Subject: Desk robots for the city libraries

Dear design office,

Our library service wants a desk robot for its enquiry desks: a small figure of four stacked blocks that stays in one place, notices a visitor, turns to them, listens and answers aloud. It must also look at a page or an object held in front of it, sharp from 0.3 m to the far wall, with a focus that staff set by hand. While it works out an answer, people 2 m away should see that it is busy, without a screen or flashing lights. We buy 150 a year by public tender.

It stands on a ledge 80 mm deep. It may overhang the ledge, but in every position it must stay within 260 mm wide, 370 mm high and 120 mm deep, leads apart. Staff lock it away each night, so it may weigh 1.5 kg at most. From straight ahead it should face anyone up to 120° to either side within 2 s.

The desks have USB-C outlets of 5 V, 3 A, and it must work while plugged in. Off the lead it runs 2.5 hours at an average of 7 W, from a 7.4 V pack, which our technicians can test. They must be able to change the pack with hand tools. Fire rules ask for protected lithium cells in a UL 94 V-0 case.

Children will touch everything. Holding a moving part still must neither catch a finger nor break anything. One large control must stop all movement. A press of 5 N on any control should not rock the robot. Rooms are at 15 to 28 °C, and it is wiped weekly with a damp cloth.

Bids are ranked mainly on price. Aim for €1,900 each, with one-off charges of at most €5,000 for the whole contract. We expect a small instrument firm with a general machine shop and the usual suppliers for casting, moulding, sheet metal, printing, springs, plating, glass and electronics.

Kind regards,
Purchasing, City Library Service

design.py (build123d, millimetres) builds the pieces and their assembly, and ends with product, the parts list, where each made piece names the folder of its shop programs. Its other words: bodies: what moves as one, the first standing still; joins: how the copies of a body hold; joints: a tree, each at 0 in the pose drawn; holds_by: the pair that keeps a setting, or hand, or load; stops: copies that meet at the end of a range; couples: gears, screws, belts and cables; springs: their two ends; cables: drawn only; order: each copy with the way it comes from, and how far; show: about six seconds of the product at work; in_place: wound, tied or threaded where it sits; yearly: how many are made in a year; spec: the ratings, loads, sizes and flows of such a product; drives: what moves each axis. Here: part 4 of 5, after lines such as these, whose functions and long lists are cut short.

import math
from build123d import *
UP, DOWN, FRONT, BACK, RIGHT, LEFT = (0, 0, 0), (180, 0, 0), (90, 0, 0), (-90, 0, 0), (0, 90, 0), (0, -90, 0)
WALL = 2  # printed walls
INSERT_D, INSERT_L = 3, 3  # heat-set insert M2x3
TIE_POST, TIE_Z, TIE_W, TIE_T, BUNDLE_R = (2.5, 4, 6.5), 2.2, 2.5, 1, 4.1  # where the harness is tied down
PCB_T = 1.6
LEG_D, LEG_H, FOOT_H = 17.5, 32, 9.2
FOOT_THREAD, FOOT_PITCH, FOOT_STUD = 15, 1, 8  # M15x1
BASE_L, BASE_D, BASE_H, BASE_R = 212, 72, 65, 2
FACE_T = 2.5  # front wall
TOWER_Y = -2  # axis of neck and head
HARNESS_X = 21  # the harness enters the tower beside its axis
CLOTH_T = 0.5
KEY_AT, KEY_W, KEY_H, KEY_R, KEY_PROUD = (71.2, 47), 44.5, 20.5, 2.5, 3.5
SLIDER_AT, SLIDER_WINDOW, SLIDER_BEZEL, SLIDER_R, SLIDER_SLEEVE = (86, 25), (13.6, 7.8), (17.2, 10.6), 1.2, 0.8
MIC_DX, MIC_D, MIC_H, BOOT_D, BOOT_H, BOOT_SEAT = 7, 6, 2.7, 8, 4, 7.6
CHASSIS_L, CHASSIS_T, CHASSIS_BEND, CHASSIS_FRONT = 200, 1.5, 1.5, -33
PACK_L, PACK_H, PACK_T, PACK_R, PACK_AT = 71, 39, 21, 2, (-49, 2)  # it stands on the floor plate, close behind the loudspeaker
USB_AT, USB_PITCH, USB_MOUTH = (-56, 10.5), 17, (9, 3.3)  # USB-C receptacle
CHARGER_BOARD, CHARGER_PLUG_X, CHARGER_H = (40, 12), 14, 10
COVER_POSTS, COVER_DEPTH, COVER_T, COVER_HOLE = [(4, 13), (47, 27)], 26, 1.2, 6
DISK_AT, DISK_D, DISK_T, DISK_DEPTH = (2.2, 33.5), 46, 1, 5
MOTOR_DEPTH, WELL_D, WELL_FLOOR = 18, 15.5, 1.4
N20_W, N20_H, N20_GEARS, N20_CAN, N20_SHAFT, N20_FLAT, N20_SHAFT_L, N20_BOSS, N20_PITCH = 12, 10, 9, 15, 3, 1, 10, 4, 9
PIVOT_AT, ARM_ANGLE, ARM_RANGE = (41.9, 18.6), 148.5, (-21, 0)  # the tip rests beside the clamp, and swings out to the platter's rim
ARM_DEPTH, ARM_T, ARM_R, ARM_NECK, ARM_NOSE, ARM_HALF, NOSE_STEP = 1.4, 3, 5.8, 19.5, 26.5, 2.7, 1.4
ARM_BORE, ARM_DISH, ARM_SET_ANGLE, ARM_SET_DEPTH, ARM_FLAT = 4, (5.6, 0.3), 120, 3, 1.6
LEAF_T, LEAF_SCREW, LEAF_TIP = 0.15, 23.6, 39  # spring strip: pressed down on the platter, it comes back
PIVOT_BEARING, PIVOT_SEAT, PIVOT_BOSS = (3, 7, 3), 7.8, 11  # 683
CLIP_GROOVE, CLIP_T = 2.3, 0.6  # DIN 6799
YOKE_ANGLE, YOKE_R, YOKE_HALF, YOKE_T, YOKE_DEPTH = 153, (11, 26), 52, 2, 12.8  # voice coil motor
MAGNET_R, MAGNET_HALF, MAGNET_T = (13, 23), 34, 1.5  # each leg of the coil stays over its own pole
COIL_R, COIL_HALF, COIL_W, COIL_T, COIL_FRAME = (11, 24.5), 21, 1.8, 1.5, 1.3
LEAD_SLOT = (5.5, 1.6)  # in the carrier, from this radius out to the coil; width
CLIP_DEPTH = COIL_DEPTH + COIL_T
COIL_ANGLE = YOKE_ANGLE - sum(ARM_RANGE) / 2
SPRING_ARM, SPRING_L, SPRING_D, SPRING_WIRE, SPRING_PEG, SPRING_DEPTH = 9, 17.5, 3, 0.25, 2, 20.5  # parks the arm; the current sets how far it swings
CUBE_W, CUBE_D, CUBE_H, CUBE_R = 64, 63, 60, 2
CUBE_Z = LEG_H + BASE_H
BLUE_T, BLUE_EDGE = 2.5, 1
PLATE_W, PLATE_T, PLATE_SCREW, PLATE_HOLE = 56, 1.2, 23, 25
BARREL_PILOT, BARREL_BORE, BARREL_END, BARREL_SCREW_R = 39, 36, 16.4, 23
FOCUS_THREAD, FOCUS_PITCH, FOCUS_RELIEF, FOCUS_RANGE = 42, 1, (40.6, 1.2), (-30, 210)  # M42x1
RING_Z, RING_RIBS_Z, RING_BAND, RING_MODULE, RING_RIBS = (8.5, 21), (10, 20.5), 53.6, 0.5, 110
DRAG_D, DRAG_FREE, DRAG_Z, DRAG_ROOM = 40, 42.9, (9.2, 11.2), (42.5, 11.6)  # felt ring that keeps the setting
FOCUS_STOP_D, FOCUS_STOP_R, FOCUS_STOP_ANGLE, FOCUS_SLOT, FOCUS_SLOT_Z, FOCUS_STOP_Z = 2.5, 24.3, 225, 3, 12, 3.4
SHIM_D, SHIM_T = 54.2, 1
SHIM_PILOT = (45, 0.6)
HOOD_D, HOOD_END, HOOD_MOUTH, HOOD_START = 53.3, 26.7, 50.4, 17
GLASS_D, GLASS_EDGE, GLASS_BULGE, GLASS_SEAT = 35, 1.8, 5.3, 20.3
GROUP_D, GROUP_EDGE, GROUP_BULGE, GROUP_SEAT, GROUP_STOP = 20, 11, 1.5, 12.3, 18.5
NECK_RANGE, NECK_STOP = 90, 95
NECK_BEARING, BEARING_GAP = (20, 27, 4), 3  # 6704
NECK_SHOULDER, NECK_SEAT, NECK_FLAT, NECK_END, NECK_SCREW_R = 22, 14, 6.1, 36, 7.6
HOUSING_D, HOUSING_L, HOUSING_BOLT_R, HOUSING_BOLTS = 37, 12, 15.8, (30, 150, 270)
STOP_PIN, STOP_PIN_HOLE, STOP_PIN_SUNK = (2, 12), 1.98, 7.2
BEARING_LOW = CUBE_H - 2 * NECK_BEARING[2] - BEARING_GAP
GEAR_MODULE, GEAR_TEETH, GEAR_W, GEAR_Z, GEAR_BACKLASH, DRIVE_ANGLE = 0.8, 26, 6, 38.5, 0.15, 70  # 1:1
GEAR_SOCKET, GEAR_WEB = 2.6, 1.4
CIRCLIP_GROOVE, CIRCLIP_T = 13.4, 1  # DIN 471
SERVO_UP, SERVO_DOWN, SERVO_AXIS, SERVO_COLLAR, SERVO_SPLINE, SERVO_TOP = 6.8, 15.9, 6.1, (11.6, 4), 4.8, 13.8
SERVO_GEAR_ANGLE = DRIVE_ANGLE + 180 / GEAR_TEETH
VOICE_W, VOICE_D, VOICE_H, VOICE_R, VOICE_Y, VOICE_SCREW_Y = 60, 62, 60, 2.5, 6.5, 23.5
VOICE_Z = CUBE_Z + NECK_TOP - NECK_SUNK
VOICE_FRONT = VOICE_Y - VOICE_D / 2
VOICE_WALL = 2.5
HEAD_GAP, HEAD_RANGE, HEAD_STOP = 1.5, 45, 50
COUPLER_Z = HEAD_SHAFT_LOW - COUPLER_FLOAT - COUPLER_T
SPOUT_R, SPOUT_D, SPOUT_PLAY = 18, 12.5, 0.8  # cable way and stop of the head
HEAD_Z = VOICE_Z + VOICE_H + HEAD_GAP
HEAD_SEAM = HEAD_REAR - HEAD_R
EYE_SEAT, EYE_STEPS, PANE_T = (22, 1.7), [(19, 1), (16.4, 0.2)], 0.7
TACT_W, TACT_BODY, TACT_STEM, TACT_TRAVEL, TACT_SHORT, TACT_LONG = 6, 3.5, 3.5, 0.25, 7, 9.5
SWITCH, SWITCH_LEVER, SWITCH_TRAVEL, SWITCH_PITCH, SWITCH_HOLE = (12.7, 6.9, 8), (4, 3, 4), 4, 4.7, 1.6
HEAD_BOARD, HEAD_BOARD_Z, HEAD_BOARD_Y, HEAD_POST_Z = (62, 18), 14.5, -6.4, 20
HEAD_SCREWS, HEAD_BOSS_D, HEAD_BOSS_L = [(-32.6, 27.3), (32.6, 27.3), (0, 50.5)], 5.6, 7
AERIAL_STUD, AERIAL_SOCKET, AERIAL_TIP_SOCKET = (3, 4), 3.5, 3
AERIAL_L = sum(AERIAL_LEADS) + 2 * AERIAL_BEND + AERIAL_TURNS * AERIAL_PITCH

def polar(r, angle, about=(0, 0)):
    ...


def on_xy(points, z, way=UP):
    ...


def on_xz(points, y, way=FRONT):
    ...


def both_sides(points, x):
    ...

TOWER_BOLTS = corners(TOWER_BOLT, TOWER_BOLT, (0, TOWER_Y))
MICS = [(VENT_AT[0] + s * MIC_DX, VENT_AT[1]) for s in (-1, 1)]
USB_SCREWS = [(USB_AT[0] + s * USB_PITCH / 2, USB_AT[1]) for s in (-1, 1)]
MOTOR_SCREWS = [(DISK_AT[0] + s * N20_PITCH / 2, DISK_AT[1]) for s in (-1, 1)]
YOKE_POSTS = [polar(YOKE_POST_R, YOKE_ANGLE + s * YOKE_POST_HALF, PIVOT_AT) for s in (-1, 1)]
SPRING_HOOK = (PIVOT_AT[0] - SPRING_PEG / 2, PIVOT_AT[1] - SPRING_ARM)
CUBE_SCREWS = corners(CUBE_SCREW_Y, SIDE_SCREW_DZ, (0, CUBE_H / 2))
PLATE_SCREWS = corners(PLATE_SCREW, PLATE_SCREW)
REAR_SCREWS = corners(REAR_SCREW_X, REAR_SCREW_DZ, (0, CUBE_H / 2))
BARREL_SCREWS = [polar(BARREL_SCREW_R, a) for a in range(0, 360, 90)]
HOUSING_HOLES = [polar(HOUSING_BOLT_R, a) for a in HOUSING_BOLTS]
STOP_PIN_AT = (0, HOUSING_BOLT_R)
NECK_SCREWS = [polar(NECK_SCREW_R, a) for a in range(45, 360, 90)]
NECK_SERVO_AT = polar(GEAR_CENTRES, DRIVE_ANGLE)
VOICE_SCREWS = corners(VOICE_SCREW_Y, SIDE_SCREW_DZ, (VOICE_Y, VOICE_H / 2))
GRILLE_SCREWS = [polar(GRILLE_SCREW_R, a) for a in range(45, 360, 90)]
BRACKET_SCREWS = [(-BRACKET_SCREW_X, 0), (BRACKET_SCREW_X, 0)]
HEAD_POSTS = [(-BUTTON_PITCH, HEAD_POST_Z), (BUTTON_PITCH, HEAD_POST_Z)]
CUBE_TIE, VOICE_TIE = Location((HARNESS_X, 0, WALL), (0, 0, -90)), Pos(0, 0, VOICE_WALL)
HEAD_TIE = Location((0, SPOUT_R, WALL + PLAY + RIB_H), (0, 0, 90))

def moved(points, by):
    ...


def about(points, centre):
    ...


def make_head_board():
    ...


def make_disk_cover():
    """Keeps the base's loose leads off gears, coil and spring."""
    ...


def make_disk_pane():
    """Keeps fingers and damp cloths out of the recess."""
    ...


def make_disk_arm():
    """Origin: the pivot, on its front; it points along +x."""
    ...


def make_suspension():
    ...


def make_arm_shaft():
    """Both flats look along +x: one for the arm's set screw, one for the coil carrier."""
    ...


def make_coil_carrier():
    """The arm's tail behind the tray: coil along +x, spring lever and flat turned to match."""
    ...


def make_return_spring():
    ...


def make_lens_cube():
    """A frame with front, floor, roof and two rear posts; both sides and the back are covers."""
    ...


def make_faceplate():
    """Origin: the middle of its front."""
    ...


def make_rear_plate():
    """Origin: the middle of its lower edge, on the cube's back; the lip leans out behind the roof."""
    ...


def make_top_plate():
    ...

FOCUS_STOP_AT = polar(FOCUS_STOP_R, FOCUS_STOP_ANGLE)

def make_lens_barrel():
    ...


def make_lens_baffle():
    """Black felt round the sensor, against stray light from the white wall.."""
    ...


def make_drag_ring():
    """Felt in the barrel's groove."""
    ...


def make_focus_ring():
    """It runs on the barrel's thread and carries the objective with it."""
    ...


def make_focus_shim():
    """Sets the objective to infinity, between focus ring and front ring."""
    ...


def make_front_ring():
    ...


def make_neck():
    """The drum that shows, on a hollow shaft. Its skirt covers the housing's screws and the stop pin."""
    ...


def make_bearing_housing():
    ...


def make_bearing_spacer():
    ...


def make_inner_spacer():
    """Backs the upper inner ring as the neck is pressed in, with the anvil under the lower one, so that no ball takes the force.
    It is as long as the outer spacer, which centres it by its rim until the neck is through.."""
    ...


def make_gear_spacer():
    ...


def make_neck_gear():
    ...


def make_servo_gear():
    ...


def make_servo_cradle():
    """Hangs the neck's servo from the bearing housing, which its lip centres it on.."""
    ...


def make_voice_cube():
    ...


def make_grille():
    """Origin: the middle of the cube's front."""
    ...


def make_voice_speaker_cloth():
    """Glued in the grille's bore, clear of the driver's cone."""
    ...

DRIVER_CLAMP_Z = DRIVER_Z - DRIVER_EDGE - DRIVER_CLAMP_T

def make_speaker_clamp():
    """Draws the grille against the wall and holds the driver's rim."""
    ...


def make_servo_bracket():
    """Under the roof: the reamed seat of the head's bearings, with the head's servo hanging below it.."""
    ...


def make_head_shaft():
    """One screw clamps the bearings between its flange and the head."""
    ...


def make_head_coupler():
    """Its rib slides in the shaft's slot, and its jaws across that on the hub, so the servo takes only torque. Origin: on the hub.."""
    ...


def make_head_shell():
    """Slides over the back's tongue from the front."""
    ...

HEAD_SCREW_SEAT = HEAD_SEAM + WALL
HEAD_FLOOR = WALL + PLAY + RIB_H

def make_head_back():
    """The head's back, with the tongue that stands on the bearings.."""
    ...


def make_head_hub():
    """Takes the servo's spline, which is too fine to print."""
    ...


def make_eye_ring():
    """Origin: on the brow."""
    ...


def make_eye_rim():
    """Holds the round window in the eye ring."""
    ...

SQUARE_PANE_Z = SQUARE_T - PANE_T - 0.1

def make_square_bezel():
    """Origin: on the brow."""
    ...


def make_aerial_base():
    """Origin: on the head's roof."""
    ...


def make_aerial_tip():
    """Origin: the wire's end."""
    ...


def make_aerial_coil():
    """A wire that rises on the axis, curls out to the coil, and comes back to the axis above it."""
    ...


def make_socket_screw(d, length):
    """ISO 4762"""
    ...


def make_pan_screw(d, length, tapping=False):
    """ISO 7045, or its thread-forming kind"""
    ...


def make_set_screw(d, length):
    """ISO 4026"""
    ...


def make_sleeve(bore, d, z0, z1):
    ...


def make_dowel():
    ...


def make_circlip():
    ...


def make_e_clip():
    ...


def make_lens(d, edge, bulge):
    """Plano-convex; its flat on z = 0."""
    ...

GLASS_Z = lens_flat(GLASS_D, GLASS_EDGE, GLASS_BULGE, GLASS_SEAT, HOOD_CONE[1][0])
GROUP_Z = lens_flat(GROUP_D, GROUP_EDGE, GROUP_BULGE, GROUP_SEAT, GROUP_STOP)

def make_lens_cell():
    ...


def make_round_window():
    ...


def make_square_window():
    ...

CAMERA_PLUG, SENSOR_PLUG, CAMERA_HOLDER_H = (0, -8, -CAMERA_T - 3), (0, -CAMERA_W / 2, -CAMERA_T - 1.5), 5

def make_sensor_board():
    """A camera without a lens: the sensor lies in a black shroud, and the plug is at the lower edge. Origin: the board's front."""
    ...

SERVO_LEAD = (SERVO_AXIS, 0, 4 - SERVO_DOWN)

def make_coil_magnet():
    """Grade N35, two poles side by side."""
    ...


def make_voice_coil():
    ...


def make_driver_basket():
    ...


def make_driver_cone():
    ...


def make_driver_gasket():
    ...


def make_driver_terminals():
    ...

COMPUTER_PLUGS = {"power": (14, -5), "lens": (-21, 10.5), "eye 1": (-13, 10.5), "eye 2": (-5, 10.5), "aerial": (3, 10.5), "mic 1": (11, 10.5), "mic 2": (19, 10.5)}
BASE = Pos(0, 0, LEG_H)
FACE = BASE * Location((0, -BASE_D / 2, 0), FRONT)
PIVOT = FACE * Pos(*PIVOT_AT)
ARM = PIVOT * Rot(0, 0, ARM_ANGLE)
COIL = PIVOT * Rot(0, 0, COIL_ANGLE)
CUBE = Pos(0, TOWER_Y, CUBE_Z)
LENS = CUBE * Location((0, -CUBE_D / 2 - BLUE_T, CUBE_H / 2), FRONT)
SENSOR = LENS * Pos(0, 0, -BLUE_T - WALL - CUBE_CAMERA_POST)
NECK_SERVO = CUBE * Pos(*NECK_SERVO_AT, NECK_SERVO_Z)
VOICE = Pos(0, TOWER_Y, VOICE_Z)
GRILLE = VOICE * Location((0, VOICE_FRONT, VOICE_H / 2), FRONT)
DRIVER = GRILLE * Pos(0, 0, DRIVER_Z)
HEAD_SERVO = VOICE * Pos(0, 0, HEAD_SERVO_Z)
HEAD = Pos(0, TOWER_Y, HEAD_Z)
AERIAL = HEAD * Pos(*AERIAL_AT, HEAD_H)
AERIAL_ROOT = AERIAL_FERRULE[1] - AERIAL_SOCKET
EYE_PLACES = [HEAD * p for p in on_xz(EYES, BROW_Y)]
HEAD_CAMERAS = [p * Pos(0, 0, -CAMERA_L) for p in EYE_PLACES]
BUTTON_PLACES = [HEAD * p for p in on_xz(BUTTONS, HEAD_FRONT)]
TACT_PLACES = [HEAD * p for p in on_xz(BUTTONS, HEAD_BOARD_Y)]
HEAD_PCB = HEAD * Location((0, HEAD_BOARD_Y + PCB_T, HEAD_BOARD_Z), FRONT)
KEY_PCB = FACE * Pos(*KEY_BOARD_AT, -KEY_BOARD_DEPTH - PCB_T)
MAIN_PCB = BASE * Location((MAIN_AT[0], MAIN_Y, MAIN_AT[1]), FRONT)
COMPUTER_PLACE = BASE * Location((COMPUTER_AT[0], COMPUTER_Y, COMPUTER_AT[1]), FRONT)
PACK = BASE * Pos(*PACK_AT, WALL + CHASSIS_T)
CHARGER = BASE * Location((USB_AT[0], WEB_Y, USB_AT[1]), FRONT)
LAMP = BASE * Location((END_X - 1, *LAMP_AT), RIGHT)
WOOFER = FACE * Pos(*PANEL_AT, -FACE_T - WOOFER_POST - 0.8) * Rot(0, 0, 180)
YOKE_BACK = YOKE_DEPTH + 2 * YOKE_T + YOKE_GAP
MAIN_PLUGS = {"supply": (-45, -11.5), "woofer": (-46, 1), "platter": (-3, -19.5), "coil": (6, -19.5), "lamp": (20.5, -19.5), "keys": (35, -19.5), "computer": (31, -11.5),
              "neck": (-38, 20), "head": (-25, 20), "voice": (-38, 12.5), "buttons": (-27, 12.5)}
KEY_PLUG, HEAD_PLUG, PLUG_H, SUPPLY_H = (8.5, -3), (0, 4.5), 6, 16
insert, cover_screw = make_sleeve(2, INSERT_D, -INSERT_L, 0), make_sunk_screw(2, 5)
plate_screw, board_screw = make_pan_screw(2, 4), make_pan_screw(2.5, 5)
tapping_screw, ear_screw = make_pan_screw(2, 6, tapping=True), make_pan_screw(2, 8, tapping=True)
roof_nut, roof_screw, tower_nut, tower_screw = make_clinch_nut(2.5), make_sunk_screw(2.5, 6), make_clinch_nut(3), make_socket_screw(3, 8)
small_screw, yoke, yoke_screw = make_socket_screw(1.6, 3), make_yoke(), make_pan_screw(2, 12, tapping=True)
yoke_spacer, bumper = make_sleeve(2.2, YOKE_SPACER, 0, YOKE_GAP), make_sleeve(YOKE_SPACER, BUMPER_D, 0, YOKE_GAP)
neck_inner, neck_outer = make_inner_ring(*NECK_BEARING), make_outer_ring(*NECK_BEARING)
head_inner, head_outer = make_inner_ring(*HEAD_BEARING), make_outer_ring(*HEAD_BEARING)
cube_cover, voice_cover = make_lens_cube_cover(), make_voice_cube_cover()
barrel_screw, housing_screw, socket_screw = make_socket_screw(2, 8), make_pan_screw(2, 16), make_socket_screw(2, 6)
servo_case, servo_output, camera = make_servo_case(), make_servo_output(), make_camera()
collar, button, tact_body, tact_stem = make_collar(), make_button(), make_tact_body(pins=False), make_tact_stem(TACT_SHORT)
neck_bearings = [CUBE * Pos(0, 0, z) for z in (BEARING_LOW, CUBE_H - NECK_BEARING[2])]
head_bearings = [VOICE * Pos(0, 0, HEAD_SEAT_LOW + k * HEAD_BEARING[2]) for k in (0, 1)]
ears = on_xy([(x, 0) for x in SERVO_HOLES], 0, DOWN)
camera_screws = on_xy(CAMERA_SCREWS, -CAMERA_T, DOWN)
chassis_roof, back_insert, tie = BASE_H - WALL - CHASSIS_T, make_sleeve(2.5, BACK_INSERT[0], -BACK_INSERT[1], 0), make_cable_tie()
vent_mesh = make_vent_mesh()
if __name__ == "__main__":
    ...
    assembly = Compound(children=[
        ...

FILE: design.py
        ARM * Pos(0, 0, -ARM_DEPTH) * make_disk_arm(),  # Disk arm-1
        ARM * Pos(0, 0, -ARM_DEPTH - NOSE_STEP) * make_suspension(),  # Suspension-1
        ARM * Pos(LEAF_SCREW, 0, LEAF_T - ARM_DEPTH - NOSE_STEP) * make_pan_screw(1.6, 2),  # Suspension screw-1
        ARM * Rot(0, 0, ARM_SET_ANGLE) * make_arm_shaft(),  # Arm shaft-1
        ARM * Rot(0, 0, ARM_SET_ANGLE) * Location((ARM_FLAT + 5, 0, -ARM_SET_DEPTH), RIGHT) * make_set_screw(1.6, 5),  # Arm set screw-1
        ARM * Rot(0, 0, ARM_SET_ANGLE) * Pos(0, 0, -CLIP_DEPTH - CLIP_T) * make_e_clip(),  # Arm clip-1
        COIL * make_coil_carrier(),  # Coil carrier-1
        COIL * Pos(0, 0, -CLIP_DEPTH) * make_voice_coil(),  # Voice coil-1
        *[PIVOT * Rot(0, 0, YOKE_ANGLE) * Pos(0, 0, -depth) * yoke for depth in (YOKE_DEPTH + YOKE_T, YOKE_BACK)],  # Yoke
        PIVOT * Rot(0, 0, YOKE_ANGLE) * Pos(0, 0, -YOKE_DEPTH - YOKE_T - MAGNET_T) * make_coil_magnet(),  # Coil magnet-1
        *[FACE * p * yoke_spacer for p in on_xy(YOKE_POSTS, YOKE_T - YOKE_BACK)],  # Yoke spacer
        *[FACE * p * bumper for p in on_xy(YOKE_POSTS, YOKE_T - YOKE_BACK)],  # Arm bumper
        *[FACE * p * yoke_screw for p in on_xy(YOKE_POSTS, -YOKE_BACK, DOWN)],  # Yoke screw
        FACE * Location((*SPRING_HOOK, -SPRING_DEPTH), RIGHT) * make_return_spring(),  # Return spring-1
        FACE * make_disk_pane(),  # Disk pane-1
        FACE * make_disk_cover(),  # Disk cover-1
        *[FACE * p * tapping_screw for p in on_xy(COVER_POSTS, -COVER_DEPTH - COVER_T, DOWN)],  # Disk cover screw
        CUBE * make_lens_cube(),  # Lens cube-1
        *[CUBE * p * insert for p in both_sides(CUBE_SCREWS, CUBE_W / 2 - CUBE_R) + on_xy(PLATE_SCREWS, CUBE_H) + on_xz(REAR_SCREWS, CUBE_D / 2, BACK)],  # Lens cube insert
        *[BASE * p * tower_screw for p in on_xy(TOWER_BOLTS, BASE_H + WALL)],  # Tower screw
        *[CUBE * Rot(0, 0, turn) * cube_cover for turn in (180, 0)],  # Lens cube cover
        *[CUBE * p * cover_screw for p in both_sides(CUBE_SCREWS, CUBE_W / 2)],  # Lens cube screw
        CUBE * Pos(0, CUBE_D / 2, 0) * make_rear_plate(),  # Rear plate-1
        CUBE * Pos(0, 0, CUBE_H) * make_top_plate(),  # Top plate-1
        *[CUBE * p * plate_screw for p in on_xy(PLATE_SCREWS, CUBE_H + PLATE_T) + on_xz(REAR_SCREWS, CUBE_D / 2 + PLATE_T, BACK)],  # Plate screw
        LENS * make_faceplate(),  # Faceplate-1
        LENS * Pos(0, 0, -BLUE_T) * make_lens_baffle(),  # Lens baffle-1
        LENS * make_lens_barrel(),  # Lens barrel-1
        *[LENS * p * barrel_screw for p in on_xy(BARREL_SCREWS, -BLUE_T - WALL, DOWN)],  # Barrel screw
        LENS * Pos(0, 0, DRAG_Z[0]) * make_drag_ring(),  # Drag ring-1
        LENS * Location((*FOCUS_STOP_AT, FOCUS_STOP_Z), DOWN) * make_set_screw(FOCUS_STOP_D, 8),  # Focus stop-1
        LENS * make_focus_ring(),  # Focus ring-1
        LENS * Pos(0, 0, RING_Z[1]) * make_focus_shim(),  # Focus shim-1
        LENS * make_front_ring(),  # Front ring-1
        LENS * make_lens_cell(),  # Lens cell-1
        LENS * Pos(0, 0, GLASS_Z) * make_lens(GLASS_D, GLASS_EDGE, GLASS_BULGE),  # Front glass-1
        LENS * Pos(0, 0, GROUP_Z) * make_lens(GROUP_D, GROUP_EDGE, GROUP_BULGE),  # Inner glass-1
        SENSOR * make_sensor_board(),  # Sensor board-1
        *[p * camera for p in HEAD_CAMERAS],  # Camera
        *[c * p * tapping_screw for c in [SENSOR, *HEAD_CAMERAS] for p in camera_screws],  # Camera screw
        CUBE * make_bearing_housing(),  # Bearing housing-1
        *[p * neck_inner for p in neck_bearings],  # Neck inner ring
        *[p * neck_outer for p in neck_bearings],  # Neck outer ring
        CUBE * Pos(0, 0, BEARING_LOW + NECK_BEARING[2]) * make_bearing_spacer(),  # Bearing spacer-1
        CUBE * Pos(0, 0, BEARING_LOW + NECK_BEARING[2]) * make_inner_spacer(),  # Inner spacer-1
        CUBE * Pos(*STOP_PIN_AT, CUBE_H - STOP_PIN_SUNK) * make_dowel(),  # Stop pin-1
        CUBE * make_servo_cradle(),  # Servo cradle-1
        *[CUBE * p * insert for p in on_xy(HOUSING_HOLES, CUBE_H - HOUSING_L)],  # Cradle insert
        *[CUBE * p * housing_screw for p in on_xy(HOUSING_HOLES, CUBE_H + PLATE_T)],  # Housing screw
        CUBE * make_neck(),  # Neck-1
        CUBE * Pos(0, 0, GEAR_Z + GEAR_W) * make_gear_spacer(),  # Gear spacer-1
        CUBE * Pos(0, 0, GEAR_Z) * Rot(0, 0, DRIVE_ANGLE) * make_neck_gear(),  # Neck gear-1
        CUBE * Pos(0, 0, GEAR_Z - CIRCLIP_T) * Rot(0, 0, DRIVE_ANGLE + 90) * make_circlip(),  # Neck circlip-1
        *[p * servo_case for p in (NECK_SERVO, HEAD_SERVO)],  # Servo
        *[p * servo_output for p in (NECK_SERVO * Rot(0, 0, SERVO_GEAR_ANGLE), HEAD_SERVO)],  # Servo output
        *[s * p * ear_screw for s in (NECK_SERVO, HEAD_SERVO) for p in ears],  # Servo screw
        CUBE * Pos(*NECK_SERVO_AT, GEAR_Z) * Rot(0, 0, SERVO_GEAR_ANGLE) * make_servo_gear(),  # Servo gear-1
        NECK_SERVO * Pos(0, 0, SERVO_TOP + GEAR_WEB) * plate_screw,  # Horn screw-1
        VOICE * make_voice_cube(),  # Voice cube-1
        *[VOICE * p * insert for p in both_sides(VOICE_SCREWS, VOICE_W / 2 - VOICE_R)],  # Voice cube insert
        *[VOICE * p * socket_screw for p in on_xy(NECK_SCREWS, VOICE_WALL)],  # Neck screw
        *[VOICE * Pos(0, VOICE_Y) * Rot(0, 0, turn) * Pos(0, -VOICE_Y) * voice_cover for turn in (180, 0)],  # Voice cube cover
        *[VOICE * p * cover_screw for p in both_sides(VOICE_SCREWS, VOICE_W / 2) + on_xy(BRACKET_SCREWS, VOICE_H)],  # Voice cube screw
        GRILLE * make_grille(),  # Grille-1
        GRILLE * Pos(0, 0, -CLOTH_T) * make_voice_speaker_cloth(),  # Voice speaker cloth-1
        *[VOICE * p * vent_mesh for p in on_xz(moved(GRILLE_SCREWS, (0, VOICE_H / 2)), VOICE_FRONT + VOICE_D - WALL)],  # Vent mesh
        DRIVER * make_driver_basket(),  # Voice speaker basket-1
        DRIVER * make_driver_cone(),  # Voice speaker cone-1
        DRIVER * make_driver_gasket(),  # Voice speaker gasket-1
        DRIVER * make_driver_terminals(),  # Voice speaker terminals-1
        GRILLE * make_speaker_clamp(),  # Speaker clamp-1
        *[GRILLE * p * socket_screw for p in on_xy(GRILLE_SCREWS, DRIVER_CLAMP_Z, DOWN)],  # Grille screw
        VOICE * make_servo_bracket(),  # Servo bracket-1
        *[VOICE * p * insert for p in on_xy(BRACKET_SCREWS, VOICE_H - VOICE_WALL)],  # Bracket insert
        *[p * head_inner for p in head_bearings],  # Head inner ring
        *[p * head_outer for p in head_bearings],  # Head outer ring
        VOICE * make_head_shaft(),  # Head shaft-1
        VOICE * Pos(0, 0, COUPLER_Z) * make_head_coupler(),  # Head coupler-1
        VOICE * Pos(0, 0, COUPLER_Z - GEAR_SOCKET) * make_head_hub(),  # Head hub-1
        HEAD * make_head_back(),  # Head back-1
        HEAD * Pos(0, 0, HEAD_FLOOR) * make_sleeve(3.2, 7, 0, 0.5),  # Shaft washer-1
        HEAD * Pos(0, 0, HEAD_FLOOR + 0.5) * make_socket_screw(3, 8),  # Shaft screw-1
        HEAD * make_head_shell(),  # Head shell-1
        *[HEAD * p * insert for p in on_xz(HEAD_SCREWS, HEAD_SEAM, BACK)],  # Head insert
        *[HEAD * p * socket_screw for p in on_xz(HEAD_SCREWS, HEAD_SCREW_SEAT, BACK)],  # Head screw
        EYE_PLACES[0] * make_eye_ring(),  # Eye ring-1
        EYE_PLACES[0] * Pos(0, 0, EYE_SEAT[1]) * make_round_window(),  # Round window-1
        EYE_PLACES[0] * make_eye_rim(),  # Eye rim-1
        EYE_PLACES[1] * make_square_bezel(),  # Square bezel-1
        EYE_PLACES[1] * Pos(0, 0, SQUARE_PANE_Z) * make_square_window(),  # Square window-1
        BUTTON_PLACES[0] * collar,  # Blue collar-1
        BUTTON_PLACES[1] * collar,  # Gold collar-1
        BUTTON_PLACES[2] * collar,  # Silver collar-1
        BUTTON_PLACES[3] * collar,  # Grey collar-1
        BUTTON_PLACES[0] * button,  # Blue button-1
        BUTTON_PLACES[1] * button,  # Gold button-1
        BUTTON_PLACES[2] * button,  # Silver button-1
        BUTTON_PLACES[3] * button,  # Grey button-1
        HEAD_PCB * make_head_board(),  # Head board-1
        *[p * tact_body for p in TACT_PLACES],  # Button switch
        *[p * tact_stem for p in TACT_PLACES],  # Button switch stem
        *[HEAD * p * tapping_screw for p in on_xz(HEAD_POSTS, HEAD_BOARD_Y + PCB_T, BACK)],  # Head board screw
        AERIAL * make_sleeve(AERIAL_STUD[0], AERIAL_STUD[0] + 1, -INSERT_L, 0),  # Aerial insert-1
        AERIAL * make_aerial_base(),  # Aerial base-1
        AERIAL * Pos(0, 0, AERIAL_ROOT) * make_aerial_coil(),  # Aerial coil-1
        AERIAL * Pos(0, 0, AERIAL_ROOT + AERIAL_L) * make_aerial_tip(),  # Aerial tip-1
        *[p * tie for p in (CUBE * CUBE_TIE, VOICE * VOICE_TIE, HEAD * HEAD_TIE)],  # Cable tie
    ])


# ================================================================ the product
def each(name, last, first=1):
    return [f"{name}-{k}" for k in range(first, last + 1)]


def one(*names):
    return [name + "-1" for name in names]


def made(name, material, finish, folder=None, **more):
    return {name: {"folder": folder or name.lower().replace(" ", "_"), "material": material, "finish": finish, **more}}


def bought(what, *names, **more):
    return {name: {"bought": what, **more} for name in names}


def thread(d, pitch, z0, z1, male=False, at=(0, 0)):
    return {"male": male, "d": d, "pitch": pitch, "from": [*at, z0], "to": [*at, z1]}


def joined(copies, to, how):
    return [[copy, to, how] for copy in copies]


def put(copies, way, travel=20, **more):
    return {"put": one(copies) if isinstance(copies, str) else copies, "from": way, "travel": travel, **more}


def group(name, first, *steps):
    return {"group": name, "steps": [{"put": one(first) if isinstance(first, str) else first}, *steps]}


def point(place, x=0, y=0, z=0):
    return [round(v, 2) for v in (place * Pos(x, y, z)).position]


def cable(d, colours, *stops, fork=None):
    """One sheathed cable, or a core of each colour side by side; fork: how far apart two cores end, as a vector.
    stops: (body, point), or (body, point, direction); without one, the cable heads from the point before to the one after."""
    cores, across = {colour: [] for colour in colours.split()}, Vector(1, 0, 0)
    spread = d / 2 / math.sin(math.pi / len(cores)) if len(cores) > 1 else 0
    for k, (body, at, *way) in enumerate(stops):
        before, here, after = (Vector(stops[i][1]) for i in (max(k - 1, 0), k, min(k + 1, len(stops) - 1)))
        heading = (Vector(way[0]) if way else sum(((b - a).normalized() for a, b in ((before, here), (here, after)) if (b - a).length), Vector())).normalized()
        across = (across + Vector(0, 0.01, 0.01) - heading * heading.dot(across)).normalized()
        for n, through in enumerate(cores.values()):
            u, v = polar(spread, 360 * n / len(cores))
            aside = Vector(fork) * (0.5 - n) * math.copysign(1, across.dot(Vector(fork))) if fork and k == len(stops) - 1 else across * u + heading.cross(across) * v
            through.append([body, [round(c, 2) for c in here + aside], [round(c, 3) for c in heading]])
    return [{"d": d, "finish": colour + " plastic", "through": through} for colour, through in cores.items()]


PX, NX, PY, NY, PZ, NZ = [1, 0, 0], [-1, 0, 0], [0, 1, 0], [0, -1, 0], [0, 0, 1], [0, 0, -1]
ALU, SHEET_ALU, STAINLESS, ACETAL = "aluminium 6061-T6", "aluminium 5052-H32", "stainless steel 303", "acetal (POM)"
WHITE, FROSTED, BLACK = "#d8d8da plastic", "#e6e6e8 plastic", "#1e1e1f plastic"
BLUE, GOLD, SILVER, GREY, DARK, INK = (f"{c} anodised aluminium" for c in ("#3f6aa8", "#e0b877", "#b9b9b6", "#777873", "#3c3c3c", "#262626"))
COLOURS = {"Blue": BLUE, "Gold": GOLD, "Silver": SILVER, "Grey": GREY}
SERVO_UNIT, MOTOR_UNIT = "hobby servo micro 13 g, metal gears, 0.18 N m", "micro metal gear motor N20, 6 V, 300 rpm"
WOOFER_UNIT, DRIVER_UNIT = "full-range loudspeaker 40 x 40 x 18, 4 ohm, 3 W", "small loudspeaker 40 x 5.5, 8 ohm, 1 W"
WOOFER_PARTS = one(*["Main speaker " + part for part in ("frame", "magnet", "cone", "terminals")])
DRIVER_PARTS = one(*["Voice speaker " + part for part in ("basket", "cone", "gasket", "terminals")])
OBJECTIVE_UNIT = "objective f 12 mm, f/1.4, seven coated elements, in a cell 37 x 21"
KEY_UNIT, BUTTON_UNIT = "tactile switch 6 x 6 x 9.5, through-hole, 2 N", "tactile switch 6 x 6 x 7, surface mount, light action, 0.5 N"
OBJECTIVE_PARTS, HEAD_BEARINGS = one("Lens cell", "Front glass", "Inner glass"), [[f"Head inner ring-{k}", f"Head outer ring-{k}"] for k in (1, 2)]
COIL_UNIT = "rotary voice coil motor, frameless, 5 V, 16 ohm, 0.005 N m"
TOWER = [0, TOWER_Y]
PAST_THE_LUGS, PAST_THE_POST = [[0, 15, 0], [-10, 0, 0], [0, 60, 0]], [[0, 10, 0], [60, 0, 0]]  # ways out of the base and the voice cube
PAST_THE_NUT, UNDER_THE_ROOF = [[0, 10, 0], [4, 0, 0], [0, 40, 0]], [[0, 0, -5], [60, 0, 0]]
PAIR, SERVO_CORES, FOUR = "red black", "brown red orange", "red black yellow blue"
HARNESS_R, PAST_TIE = 2.9, WALL + TIE_Z + TIE_W + 1  # six cables lie in a ring through the neck and the spout, and run straight through each tie
# In the lens cube the harness makes a turn and a half, which winds and unwinds as the neck turns; 200 of it are free between the ties
SPIRAL = [(0, -3, 29), (0, -10, 26), (3, -17, 26), (10, -20, 26), (17, -17, 26), (20, -9, 25), (15, 2, 23), (4, 8, 21), (-9, 7, 19), (-18, -2, 17), (-16, -13, 16), (-5, -17, 15),
          (11, -20, 17), (18, -17, 18), (21, -10, 18), (21, -3, 14)]
BOW = [(-1, -11, 14), (2, 2, 14), (14, 8, 24), (13, 7, 38)]


def lead(*points):
    return [("base", at) for at in points]


def main_plug(name, way=NY):
    return "base", point(MAIN_PCB, *MAIN_PLUGS[name], PCB_T + (SUPPLY_H if name == "supply" else PLUG_H)), way


def computer_plug(name, way=NY):
    return "base", point(COMPUTER_PLACE, *COMPUTER_PLUGS[name], PCB_T + 4), way


def charger_plug(side, y=0):
    return "base", point(CHARGER, side * CHARGER_PLUG_X, y, CHARGER_H), PY

def up_the_neck(angle):
    """From under the base's roof, round the spiral and up the neck; angle: the cable's place in the ring at the top."""
    middle = [Vector(p) for p in ((0, 0, VOICE_Z - CUBE_Z + PAST_TIE), (0, 0, NECK_END), *SPIRAL, (HARNESS_X, 0, PAST_TIE - 1), (HARNESS_X, 0, -WALL - CHASSIS_T))]
    aside, stops = Vector(polar(1, angle)), []
    for k, here in enumerate(middle):
        upright = k < 2 or k > len(SPIRAL) + 1
        heading = Vector(PZ) if upright else ((middle[k - 1] - here).normalized() + (here - middle[k + 1]).normalized()).normalized()
        aside = (aside - heading * heading.dot(aside)).normalized()
        stops.insert(0, ("neck" if k < 2 else "base", point(CUBE, *(here + aside * HARNESS_R)), list(heading)))
    return stops


def into_the_head(angle, side):
    """A bow of slack behind the servo, then up the spout."""
    x, y = polar(HARNESS_R, angle, (0, TOWER_Y + SPOUT_R))
    return [*[("neck", [x + side * dx, y + dy, VOICE_Z + z]) for dx, dy, z in BOW], ("head", [x, y, HEAD_Z - 6], PZ), ("head", [x, y, HEAD_Z + PAST_TIE + 1], PZ)]


def head_loop(side, *points):
    """So long that the shell can be drawn off the tongue with its leads plugged in."""
    return [("head", point(HEAD, side * x, y, z)) for x, y, z in points]


EYE_LOOP = [(4, 19, 30), (10, 18, 45), (22, 18, 49), (28, 19, 46), (31, 20, 40), (29, 21, 34), (23, 20, 31), (18, 14, 31)]

product = {
    "name": "ANIMA-04 stacked block desk robot",
    "yearly": 150,
    "pieces": {
        **made("Base shell", "PA12", WHITE), **made("Left cover", "PA12", WHITE), **made("Right cover", "PA12", WHITE), **made("Side block", "PA12", FROSTED),
        **made("Leg", STAINLESS, "#6a6a67 steel", threads=[thread(FOOT_THREAD, FOOT_PITCH, FOOT_H - LEG_H, FOOT_H - LEG_H + FOOT_STUD + 2)]),
        **made("Foot", STAINLESS, "#6a6a67 steel", threads=[thread(FOOT_THREAD, FOOT_PITCH, FOOT_H + 2, FOOT_H + FOOT_STUD, True)]),
        **made("Speaker panel", "stainless steel 304", "#c4c4bf steel"),
        **made("Key bezel", ALU, "#a5a39f anodised aluminium"), **made("Key", ALU, DARK), **made("Slider bezel", ALU, "#a5a39f anodised aluminium"), **made("Slider", ALU, DARK),
        **made("Key board", "FR4", "green"), **made("Main board", "FR4", "green"), **made("Head board", "FR4", "green"),
        **made("Floor plate", SHEET_ALU, "aluminium"), **made("Roof plate", SHEET_ALU, "aluminium"), **made("Back panel", SHEET_ALU, "#d8d8da anodised aluminium"),
        **made("Back guard", "PA12", WHITE),
        **made("Battery holder", "PA12", WHITE), **made("Battery pad", "foam", "black foam"),
        **made("Disk tray", "PA12", BLACK), **made("Disk cover", "PA12", BLACK),
        **made("Platter hub", ALU, "aluminium"), **made("Clutch pad", "foam", "black foam"), **made("Platter", ALU, "#a9a9a5 anodised aluminium"),
        **made("Hub clamp", ALU, DARK), **made("Disk bracket", "stainless steel 304", "#85817c steel"), **made("Disk arm", ALU, SILVER),
        **made("Suspension", "stainless spring steel 301", "stainless steel"),
        **made("Arm shaft", STAINLESS, "stainless steel"), **made("Coil carrier", "PA12", BLACK), **made("Yoke", "steel DC01", "zinc steel"), **made("Return spring", "stainless steel 304", "stainless steel"),
        **made("Lens cube", "PA12", WHITE), **made("Lens cube cover", "PA12", WHITE), **made("Rear plate", SHEET_ALU, GREY), **made("Top plate", SHEET_ALU, "#4a4a4a anodised aluminium"),
        **made("Faceplate", ALU, BLUE),
        **made("Lens baffle", "felt", "black felt"), **made("Lens barrel", ALU, INK, threads=[thread(FOCUS_THREAD, FOCUS_PITCH, DRAG_Z[1], BARREL_END, True)]),
        **made("Focus ring", ACETAL, "#2b2b2c plastic", threads=[thread(FOCUS_THREAD, FOCUS_PITCH, DRAG_ROOM[1], RING_Z[1] + SHIM_PILOT[1])]),
        **made("Focus shim", ALU, BLUE), **made("Drag ring", "felt", "black felt"),
        **made("Front ring", "brass C360", "#4b4b4a nickel", threads=[thread(FOCUS_THREAD, FOCUS_PITCH, HOOD_START, RING_Z[1] + SHIM_T - FOCUS_RELIEF[1], True)]),
        **made("Bearing housing", ALU, "aluminium"), **made("Bearing spacer", ALU, "aluminium"), **made("Inner spacer", ALU, "aluminium"),
        **made("Gear spacer", ALU, "aluminium"), **made("Neck", ALU, DARK),
        **made("Servo cradle", "PA12", WHITE), **made("Neck gear", ACETAL, "white plastic"), **made("Servo gear", ACETAL, "white plastic"),
        **made("Voice cube", "PA12", "#c9c9cb plastic"), **made("Voice cube cover", "PA12", "#c9c9cb plastic"), **made("Grille", ALU, GOLD), **made("Speaker clamp", "PA12", WHITE),
        **made("Servo bracket", "PA12", WHITE), **made("Head shaft", ALU, "aluminium"), **made("Head coupler", ACETAL, "white plastic"),
        **made("Head back", "PA12", FROSTED), **made("Head hub", "brass C360", "brass"), **made("Head shell", "PA12", FROSTED),
        **made("Eye ring", ALU, INK), **made("Eye rim", ALU, SILVER), **made("Square bezel", ALU, GREY),
        **{f"{colour} {piece}": {"folder": piece, "material": ALU, "finish": finish} for colour, finish in COLOURS.items() for piece in ("collar", "button")},
        **made("Aerial base", "brass C360", "nickel"), **made("Aerial coil", "brass C260", "nickel"), **made("Aerial tip", "brass C360", "nickel"),
        **bought("INSERT M2x3", "Base insert", "Lens cube insert", "Cradle insert", "Voice cube insert", "Bracket insert", "Head insert"),
        **bought("INSERT M2.5x4", "Back insert", "Holder insert"), **bought("INSERT M3x3", "Aerial insert"),
        **bought("ISO10642 M2x5", "Base cover screw", "Lens cube screw", "Voice cube screw", finish="#6a6a6a steel"),
        **bought("ISO10642 M2.5x6", "Roof screw", finish="stainless steel"), **bought("ISO10642 M2.5x8", "Holder screw", finish="stainless steel"),
        **bought("ISO7045 M2x4", "Plate screw", "Charger screw", "Horn screw", finish="blackened steel"),
        **bought("ISO7045 M2x16", "Housing screw"), **bought("ISO7045 M2.5x5", "Board screw", "Back screw"), **bought("ISO7045 M1.6x2", "Suspension screw", finish="blackened steel"),
        **bought("ISO4762 M1.6x3", "Small screw", finish="stainless steel"), **bought("ISO4762 M2x6", "Neck screw", "Grille screw", "Head screw"), **bought("ISO4762 M2x8", "Barrel screw"),
        **bought("ISO4762 M3x8", "Tower screw", "Shaft screw"), **bought("ISO7089 M3", "Shaft washer"), **bought("ISO4762 M4x10", "Leg screw"),
        **bought("ISO4026 M2x3", "Hub set screw"), **bought("ISO4026 M1.6x5", "Arm set screw"), **bought("ISO4026 M2.5x8", "Focus stop"),
        **bought("TAPPING 2x6", "Block screw", "Guard screw", "Key board screw", "Tray screw", "Disk cover screw", "Camera screw", "Head board screw"),
        **bought("TAPPING 2x8", "Servo screw"), **bought("TAPPING 2x12", "Yoke screw"), **bought("TAPPING 2.5x6", "Speaker screw"),
        **bought("CLINCH M4", "Leg nut"), **bought("CLINCH M3", "Tower nut"), **bought("CLINCH M2.5", "Roof nut"),
        **bought("STANDOFF M2.5x6", "Board standoff"), **bought("STANDOFF M2.5x4", "Computer standoff"),
        **bought("thermal pad 15 x 15 x 1.5, soft silicone, 6 W/m K", "Thermal pad", material="silicone", finish="grey rubber", grams=1),
        **bought("silicone cap 5.5 x 5 for a tactile switch", "Key switch cap", material="silicone", finish="black rubber", grams=0.11),
        **bought("round spacer M2 x 4, bore 2.2, outside 4, nylon", "Yoke spacer", material="pa6", finish="natural white nylon", grams=0.04),
        **bought("silicone sleeve 4 x 6 x 4", "Arm bumper", material="silicone", finish="black rubber", grams=0.07),
        **bought("hardened dowel pin ISO 8734, 2 x 12", "Stop pin", material="bearing steel", finish="steel", grams=0.29),
        **bought("nylon cable tie 2.5 x 100", "Cable tie", material="pa6", finish="black plastic", grams=0.2, flexible=True),
        **bought("DIN6799 2.3", "Arm clip"), **bought("FOOT 8x1.5", "Foot pad"),
        **bought("shaft circlip DIN 471 14 x 1, groove 13.4 x 1.1", "Neck circlip", material="spring steel", finish="blackened spring steel", grams=0.65, flexible=True),
        **bought("BEARING 683", "Pivot inner ring", "Pivot outer ring"),
        **bought("ball bearing 6704-ZZ, 20 x 27 x 4", "Neck inner ring", material="bearing steel", finish="steel", grams=2.2),
        **bought("ball bearing 6704-ZZ, 20 x 27 x 4", "Neck outer ring", material="bearing steel", finish="steel", grams=3.7),
        **bought("ball bearing 6701-ZZ, 12 x 18 x 4", "Head inner ring", material="bearing steel", finish="steel", grams=1.2),
        **bought("ball bearing 6701-ZZ, 12 x 18 x 4", "Head outer ring", material="bearing steel", finish="steel", grams=1.9),
        **bought(SERVO_UNIT, "Servo", material="pa6, glass-filled", finish="black plastic", grams=12.7),
        **bought(SERVO_UNIT, "Servo output", material="brass", finish="brass", grams=0.69, threads=[thread(2, 0.4, SERVO_TOP, SERVO_TOP - 4)]),
        **bought(MOTOR_UNIT, "Disk motor", material="steel", finish="zinc steel", grams=8.5, threads=[thread(1.6, 0.35, 0, -1.5, at=at) for at in about(MOTOR_SCREWS, DISK_AT)]),
        **bought(MOTOR_UNIT, "Disk motor shaft", material="steel", finish="steel", grams=1.5),
        **bought(COIL_UNIT, "Coil magnet", material="neodymium magnet", finish="nickel", grams=2.4),
        **bought(COIL_UNIT, "Voice coil", material="copper", finish="copper", grams=0.7),
        **bought(WOOFER_UNIT, "Main speaker frame", material="zinc steel", finish="zinc steel", grams=27),
        **bought(WOOFER_UNIT, "Main speaker magnet", material="hard ferrite", finish="black ferrite", grams=16),
        **bought(WOOFER_UNIT, "Main speaker cone", material="paper", finish="black paper", grams=0.8, flexible=True),
        **bought(WOOFER_UNIT, "Main speaker terminals", material="tinned brass on fibre board", finish="tin", grams=0.38),
        **bought(DRIVER_UNIT, "Voice speaker basket", material="zinc steel", finish="zinc steel", grams=10.3),
        **bought(DRIVER_UNIT, "Voice speaker cone", material="paper or polyester film", finish="black", grams=0.32, flexible=True),
        **bought(DRIVER_UNIT, "Voice speaker gasket", material="grey board", finish="grey", grams=0.18),
        **bought(DRIVER_UNIT, "Voice speaker terminals", material="epoxy board with solder pads", finish="green", grams=0.074),
        **bought("woven stainless wire mesh, 20 per inch, cut 68 x 56.5", "Speaker mesh", material="stainless steel", finish="#8c8c88 steel", grams=4),
        **bought("water-repellent loudspeaker cloth, polyester, 0.5 thick, cut 68 x 56.5", "Speaker cloth", material="polyester", finish="black felt", grams=0.6),
        **bought("water-repellent loudspeaker cloth, polyester, 0.5 thick, disc 35.5", "Voice speaker cloth", material="polyester", finish="black felt", grams=0.15),
        **bought("water-repellent polyester mesh, 0.5 thick, self-adhesive rim, disc 8", "Vent mesh", material="polyester", finish="black felt", grams=0.01),
        **bought("water-repellent polyester mesh, 0.5 thick, self-adhesive rim, cut 168 x 15", "Inlet mesh", material="polyester", finish="black felt", grams=0.4),
        **bought("clear polycarbonate pane 1.5 thick, hard-coated, cut to outline", "Disk pane", material="polycarbonate", finish="clear", grams=6.7),
        **bought("omnidirectional electret microphone, 6 mm, 2 V 0.5 mA, with water-repellent mesh on its face", "Microphone", material="aluminium", finish="black", grams=0.25),
        **bought("silicone boot for a 6 mm microphone", "Microphone boot", material="silicone", finish="black rubber", grams=0.12),
        **bought(KEY_UNIT, "Key switch", material="pa6", finish="black plastic", grams=0.25),
        **bought(KEY_UNIT, "Key switch stem", material="pa6", finish="grey plastic", grams=0.088),
        **bought(BUTTON_UNIT, "Button switch", material="pa6", finish="black plastic", grams=0.25),
        **bought(BUTTON_UNIT, "Button switch stem", material="pa6", finish="grey plastic", grams=0.058),
        **bought("slide switch SPDT, 12.7 x 6.9, 4 mm travel, lever 4", "Power switch", material="zinc steel", finish="zinc steel", grams=1.54),
        **bought("slide switch SPDT, 12.7 x 6.9, 4 mm travel, lever 4", "Power switch lever", material="pa6", finish="black plastic", grams=0.3),
        **bought("LED 5", "Side lamp", finish="clear"),
        **bought("lithium-ion battery pack 2S 18650, 7.4 V, 3.5 Ah, 6 A, with protection board, balancer and thermistor, in a UL 94 V-0 case", "Battery",
                 material="lithium cells in PC V0", finish="black plastic", grams=109),
        **bought("USB-C panel socket with two brass M2 nuts and 2S lithium charger with power path, 5 V 3 A in, 8.4 V 1.5 A to the pack, 6 A to the load", "Charger", material="pa6", finish="black plastic", grams=6,
                 threads=[thread(2, 0.4, 0, 4, at=at) for at in about(USB_SCREWS, USB_AT)]),
        **bought("single-board computer 65 x 30, 5 V 4 W, with radio, flash, audio codec and three USB plugs", "Computer", material="FR4", finish="green", grams=12),
        **bought("USB camera module 25 x 25 with M12 lens, 5 V 0.6 W", "Camera", material="FR4 and glass-filled plastic", finish="#1c2220 plastic", grams=6),
        **bought("USB camera board 25 x 25 without lens, 2/3 inch sensor with filter, 5 V 0.6 W", "Sensor board", material="FR4 and glass-filled plastic", finish="#1c2220 plastic", grams=3),
        **bought(OBJECTIVE_UNIT, "Lens cell", material="aluminium", finish=INK, grams=30),
        **bought(OBJECTIVE_UNIT, "Inner glass", material="glass", finish="clear glass", grams=13),
        **bought(OBJECTIVE_UNIT, "Front glass", material="glass", finish="clear glass", grams=14),
        **bought("cover glass 21.6 x 0.7", "Round window", material="glass", finish="clear glass", grams=0.64),
        **bought("cover glass 24.2 x 22.2 x 0.7", "Square window", material="glass", finish="clear glass", grams=0.9),
    },
    "bodies": {
        "base": one("Base shell"),
        "neck": [*one("Neck", "Inner spacer", "Gear spacer", "Neck gear", "Neck circlip", "Voice cube", "Grille", "Voice speaker cloth", "Speaker clamp", "Servo bracket"), *DRIVER_PARTS, *each("Vent mesh", 4), *each("Neck inner ring", 2), *each("Head outer ring", 2),
                 *each("Voice cube insert", 8), *each("Neck screw", 4), *each("Voice cube cover", 2), *each("Voice cube screw", 10), *each("Grille screw", 4), *each("Bracket insert", 2),
                 "Servo-2", *each("Servo screw", 4, 3), "Cable tie-2"],
        "neck servo": one("Servo output", "Servo gear", "Horn screw"),
        "head": [*one("Head back", "Head hub", "Head shell", "Eye ring", "Round window", "Eye rim", "Square bezel", "Square window", "Head board", "Aerial insert", "Aerial base", "Aerial coil", "Aerial tip"),
                 *one("Head shaft", "Head coupler", "Shaft washer", "Shaft screw"), *each("Head inner ring", 2),
                 "Servo output-2", "Cable tie-3", *each("Head insert", 3), *each("Head screw", 3), *each("Camera", 2), *each("Camera screw", 6, 3), *each("Button switch", 4),
                 *each("Head board screw", 2), *[f"{colour} collar-1" for colour in COLOURS]],
        "platter": [*one("Disk motor shaft", "Platter hub", "Hub set screw", "Clutch pad", "Platter", "Hub clamp"), "Small screw-3"],
        "disk arm": [*one("Disk arm", "Suspension", "Suspension screw", "Arm shaft", "Arm set screw", "Arm clip", "Coil carrier", "Voice coil"), *each("Pivot inner ring", 2)],
        "focus": one("Focus ring", "Focus shim", "Front ring") + OBJECTIVE_PARTS,
        "key": one("Key") + each("Key switch stem", 2) + each("Key switch cap", 2),
        "slider": one("Slider", "Power switch lever"),
        **{f"{colour.lower()} button": [f"{colour} button-1", f"Button switch stem-{k}"] for k, colour in enumerate(COLOURS, 1)},
    },
    # Every set screw, the horn screw, the head shaft's screw and the platter's three small screws also have thread locker
    "joins": [
        # inserts are melted in, and hold by their knurls
        *joined(each("Base insert", 8) + each("Back insert", 4), "Base shell-1", "press"), *joined(each("Lens cube insert", 16), "Lens cube-1", "press"),
        *joined(each("Cradle insert", 3), "Servo cradle-1", "press"), *joined(each("Voice cube insert", 8), "Voice cube-1", "press"),
        *joined(each("Bracket insert", 2), "Servo bracket-1", "press"), *joined(each("Head insert", 3) + one("Aerial insert"), "Head shell-1", "press"),
        *joined(each("Holder insert", 2), "Battery holder-1", "press"),
        # nuts and standoffs clinch the sheet
        *joined(each("Leg nut", 4), "Floor plate-1", "press"), *joined(each("Roof nut", 7) + each("Tower nut", 4), "Roof plate-1", "press"),
        *joined(each("Board standoff", 5) + each("Computer standoff", 4), "Back panel-1", "press"),
        # push fits, which shoulders, plate, clips and screws keep in place
        *joined(each("Pivot inner ring", 2), "Arm shaft-1", "press"), *joined(each("Neck inner ring", 2), "Neck-1", "press"), *joined(each("Head inner ring", 2), "Head shaft-1", "press"),
        *joined(each("Neck outer ring", 2), "Bearing housing-1", "press"), ["Servo gear-1", "Servo output-1", "press"], ["Head hub-1", "Servo output-2", "press"],
        # true press fits
        ["Stop pin-1", "Bearing housing-1", "press"], *[[f"Key switch cap-{k}", to, "press"] for k in (1, 2) for to in (f"Key switch stem-{k}", "Key-1")],
        *joined(one("Speaker panel", "Speaker cloth", "Key bezel", "Slider bezel", "Disk pane", "Inlet mesh"), "Base shell-1", "glue"), *joined(each("Microphone boot", 2), "Base shell-1", "press"),
        *[[f"Microphone-{k}", f"Microphone boot-{k}", "press"] for k in (1, 2)], *[[f"Foot pad-{k}", f"Foot-{k}", "glue"] for k in range(1, 5)],
        ["Speaker mesh-1", "Speaker cloth-1", "glue"], ["Side lamp-1", "Right cover-1", "glue"], ["Battery pad-1", "Battery holder-1", "glue"], ["Thermal pad-1", "Back panel-1", "glue"],
        *joined(each("Key switch", 2) + one("Power switch"), "Key board-1", "solder"), *joined(each("Button switch", 4), "Head board-1", "solder"),
        *[[f"{colour} button-1", f"Button switch stem-{k}", "glue"] for k, colour in enumerate(COLOURS, 1)],
        *joined(each("Pivot outer ring", 2) + one("Disk bracket"), "Disk tray-1", "glue"), ["Coil magnet-1", "Yoke-1", "glue"], *joined(one("Voice coil", "Arm shaft"), "Coil carrier-1", "glue"),
        *joined(each("Head outer ring", 2), "Servo bracket-1", "glue"), ["Voice speaker cloth-1", "Grille-1", "glue"], *joined(each("Vent mesh", 4), "Voice cube-1", "glue"), ["Lens baffle-1", "Lens cube-1", "glue"], ["Lens cell-1", "Front ring-1", "glue"],
        *joined(one("Eye ring", "Square bezel", *[f"{colour} collar" for colour in COLOURS]), "Head shell-1", "glue"),
        *joined(one("Eye rim", "Round window"), "Eye ring-1", "glue"), ["Square window-1", "Square bezel-1", "glue"],
        *joined(one("Aerial base", "Aerial tip"), "Aerial coil-1", "solder"),
        *[[f"Cable tie-{k}", anchor, "tie"] for k, anchor in enumerate(one("Lens cube", "Voice cube", "Head back"), 1)],
    ],
    "joints": [
        {"name": "neck", "type": "hinge", "on": "base", "moves": "neck", "at": point(CUBE, z=CUBE_H), "axis": PZ, "range": [-NECK_RANGE, NECK_RANGE]},
        {"name": "neck servo", "type": "hinge", "on": "base", "moves": "neck servo", "at": point(NECK_SERVO, z=SERVO_TOP), "axis": PZ},
        {"name": "head", "type": "hinge", "on": "neck", "moves": "head", "at": point(HEAD), "axis": PZ, "range": [-HEAD_RANGE, HEAD_RANGE]},
        {"name": "platter", "type": "hinge", "on": "base", "moves": "platter", "at": point(FACE, *DISK_AT, -MOTOR_DEPTH), "axis": NY},
        {"name": "disk arm", "type": "hinge", "on": "base", "moves": "disk arm", "at": point(PIVOT, z=-PIVOT_SEAT - PIVOT_BEARING[2]), "axis": NY, "range": list(ARM_RANGE)},
        {"name": "focus", "type": "screw", "on": "base", "moves": "focus", "at": point(LENS, z=GROUP_SEAT), "axis": NY, "pitch": FOCUS_PITCH, "range": list(FOCUS_RANGE),
         "holds_by": one("Drag ring", "Focus ring")},
        {"name": "key", "type": "slide", "on": "base", "moves": "key", "at": point(FACE, *KEY_AT), "axis": PY, "range": [0, TACT_TRAVEL]},
        {"name": "slider", "type": "slide", "on": "base", "moves": "slider", "at": point(FACE, *SLIDER_AT), "axis": PX, "range": [0, SWITCH_TRAVEL], "holds_by": one("Power switch lever", "Power switch")},
        *[{"name": f"{colour.lower()} button", "type": "slide", "on": "head", "moves": f"{colour.lower()} button", "at": point(place), "axis": PY, "range": [0, TACT_TRAVEL]}
          for colour, place in zip(COLOURS, BUTTON_PLACES)],
    ],
    "stops": [{"joint": "focus", "at": end, "between": one("Focus ring", "Focus stop")} for end in FOCUS_RANGE],
    "couples": [{"follows": "neck servo", "drive": "neck", "ratio": -1, "between": one("Servo gear", "Neck gear")}],
    "springs": [{"copy": "Return spring-1", "from": ["disk arm", point(FACE, *SPRING_HOOK, -SPRING_DEPTH)], "to": ["base", point(FACE, SPRING_HOOK[0] + SPRING_L, SPRING_HOOK[1], -SPRING_DEPTH)]}],
    "drives": [
        {"joint": "neck", "by": one("Servo", "Servo output"), "rated": 0.055, "peak": 0.17, "speed": 90},
        {"joint": "head", "by": ["Servo-2", "Servo output-2"], "rated": 0.06, "peak": 0.18, "speed": 120},
        {"joint": "platter", "by": one("Disk motor", "Disk motor shaft"), "rated": 0.003, "peak": 0.004, "speed": 1500},  # the foam slips at the peak
        {"joint": "disk arm", "by": one("Coil magnet", "Voice coil"), "rated": 0.003, "peak": 0.005, "speed": 150},
    ],
    # Rails
    #   USB-C 5 V 3 A -> charger. Its power path feeds the robot apart from the pack, so a charge ends, and the pack helps at peaks
    #   pack, 7.4 V 3.5 Ah, and its thermistor -> charger -> plug "supply", 10 A -> fuse, 5 A slow, in a holder -> main transistor -> two step-down converters
    #   all loads at once take 3.9 A from an empty pack
    #   the power slider turns the main transistor on; slid off, it tells the controller, which holds the supply until the computer has shut down
    #   logic rail: 5 V 3 A for computer, cameras, amplifier and side lamp; from it 3.3 V 0.1 A for the controller and the head's board
    #   motor rail: 5 V 3 A, 2.4 A at stall; it is off unless the controller holds it on, and the large key cuts it
    # Loads, each with its plug on the main board; no two of those plugs are alike
    #   neck servo and head servo: 0.8 A each, pulses from the controller, own potentiometers; plugs "neck" and "head"
    #   platter motor 0.5 A and arm coil 0.3 A: each one transistor of 5 A with its diode; plugs "platter" and "coil"
    #   main and voice speaker: the two channels of the PAM8403; plugs "woofer" and "voice"
    #   large key and slider: inputs of the controller, plug "keys"; head buttons and head lamps: plug "buttons"; side lamp: plug "lamp"
    #   three cameras, two microphones and the aerial: the computer's own plugs; plug "computer" carries its supply, serial line and sound
    # The plugs that go through neck and spout are 7.6 across at most
    # The leads that leave the back panel hang in bows behind the disk cover, so that it draws out 45 to be unplugged
    # The aerial's coaxial core is soldered to its stud, and the braid folded back as the counterpoise
    "cables": [
        *cable(1.6, PAIR, ("base", point(PACK, 28, PACK_T / 2, 31), PY), *lead([-27, 19.5, 66], [-70, 17.5, 66], [-80, 16.5, 57], [-75, 17.5, 46]), charger_plug(-1, 1.5)),
        *cable(0.8, "white yellow", ("base", point(PACK, 28, PACK_T / 2, 34.5), PY), *lead([-29, 17, 70], [-72, 16, 70], [-84, 17, 55], [-76, 19, 41]), charger_plug(-1, -2)),
        *cable(1.6, PAIR, main_plug("supply"), *lead([-4, 5, 47], [-4, 10, 38], [-13, 20, 40], [-34, 17, 42]), charger_plug(1)),
        *cable(1, FOUR, main_plug("keys"), *lead([70, 14, 47], [60, 6, 56], [60, 2, 76], [76, 0, 84], [86, -4, 74]), ("base", point(KEY_PCB, *KEY_PLUG, -PLUG_H), NY)),
        *cable(3, "black", main_plug("computer"), *lead([58, 10, 56], [10, 17, 61], [-31, 16, 60]), computer_plug("power", PY)),
        *cable(1, PAIR, main_plug("platter"), *lead([42, 14, 44], [46, 7, 58], [36, 9, 70], [12, 17, 67]), ("base", point(FACE, *DISK_AT, -MOTOR_DEPTH - N20_GEARS - N20_CAN - 3), NY), fork=(8, 0, 0)),
        *cable(0.6, PAIR, main_plug("coil"), *lead([54, 14, 42], [70, 5, 43], [68, -1, 58], [48, -1, 56]), ("base", point(PIVOT, z=-COVER_DEPTH - COVER_T), NY),
               ("disk arm", point(COIL, LEAD_SLOT[0] + 1, 0, -CLIP_DEPTH - 2.5)), ("disk arm", point(COIL, COIL_R[0], 0, COIL_T / 2 - CLIP_DEPTH), [polar(1, COIL_ANGLE)[0], 0, polar(1, COIL_ANGLE)[1]])),
        *cable(1.1, PAIR, main_plug("woofer"), *lead([-7, 15, 68], [-8, 2, 82], [-28, -18, 86], [-50, 0, 88], [-66, -2, 85]), ("base", point(WOOFER, 0, -16.8, -9.5), NY), fork=(6, 0, 0)),
        *cable(0.8, PAIR, main_plug("lamp"), *lead([66, 14, 40], [86, 12, 44], [94, 10, 66], [97, -4, 66], [96, -6, 54], [102, -18, 54]), ("base", point(LAMP, 0, 0.5, -1.5), NY), fork=(0, 0, 2.54)),
        *[core for k, at in enumerate(MICS, 1)
          for core in cable(0.8, PAIR, computer_plug(f"mic {k}"), *lead([8 * k - 46, 20, 78], [-14, 18, 86 + 2 * k], [30, 18, 86 + 2 * k], [at[0] - 14, 17, 85 + 2 * k], [at[0], 12, 76], [at[0], 6, 56], [at[0], -12, 45]),
                            ("base", point(FACE, *at, -FACE_T - BOOT_H - 0.2), NY), fork=(2.2, 0, 0))],
        *cable(1, SERVO_CORES, main_plug("neck"), *lead([8, 15, 83], [32, 12, 80], [34, 5, 84], [9, 3, 85]), ("base", [3, 1, CUBE_Z - 3], PZ),
               *lead([4, 4, 102], [12, 9, 104], [21, 11, 107], [22, 16, 110]), ("base", point(NECK_SERVO, *SERVO_LEAD), NX)),
        *cable(2.2, "black", computer_plug("lens"), *lead([-76, 16, 81], [-66, 2, 89], [-44, -14, 88], [-30, -20, 79], [-9, -8, 81]), ("base", [0, -5, CUBE_Z - 2], PZ), ("base", [0, -12.5, CUBE_Z + 6], NY),
               ("base", point(SENSOR, *SENSOR_PLUG), PZ)),
        *cable(1, SERVO_CORES, main_plug("head"), *lead([16, 15, 79], [18, 12, 62], [20, 5, 57], [22, -1, 66]), *up_the_neck(300), ("neck", [6, -8, 177]), ("neck", [15, -6, 177]), ("neck", [15, -2, 183]),
               ("neck", point(HEAD_SERVO, *SERVO_LEAD), NX)),
        *cable(1, PAIR, main_plug("voice"), *lead([7, 16, 75], [13, 9, 56], [15, 2, 53], [18, -3, 64]), *up_the_neck(240), ("neck", [-1, -10, 177.5]), ("neck", point(DRIVER, 0, -12.4, -4.3), NY), fork=(3.4, 0, 0)),
        *cable(0.9, FOUR, main_plug("buttons"), *lead([19, 17, 74], [26, 11, 58], [27, 4, 54], [26, -1, 66]), *up_the_neck(0), *into_the_head(270, 1),
               *head_loop(1, (0, 17, 36), (0, 12, 47), (0, 6, 38), (0, 7, 23)), ("head", point(HEAD_PCB, *HEAD_PLUG, -PLUG_H), NY)),
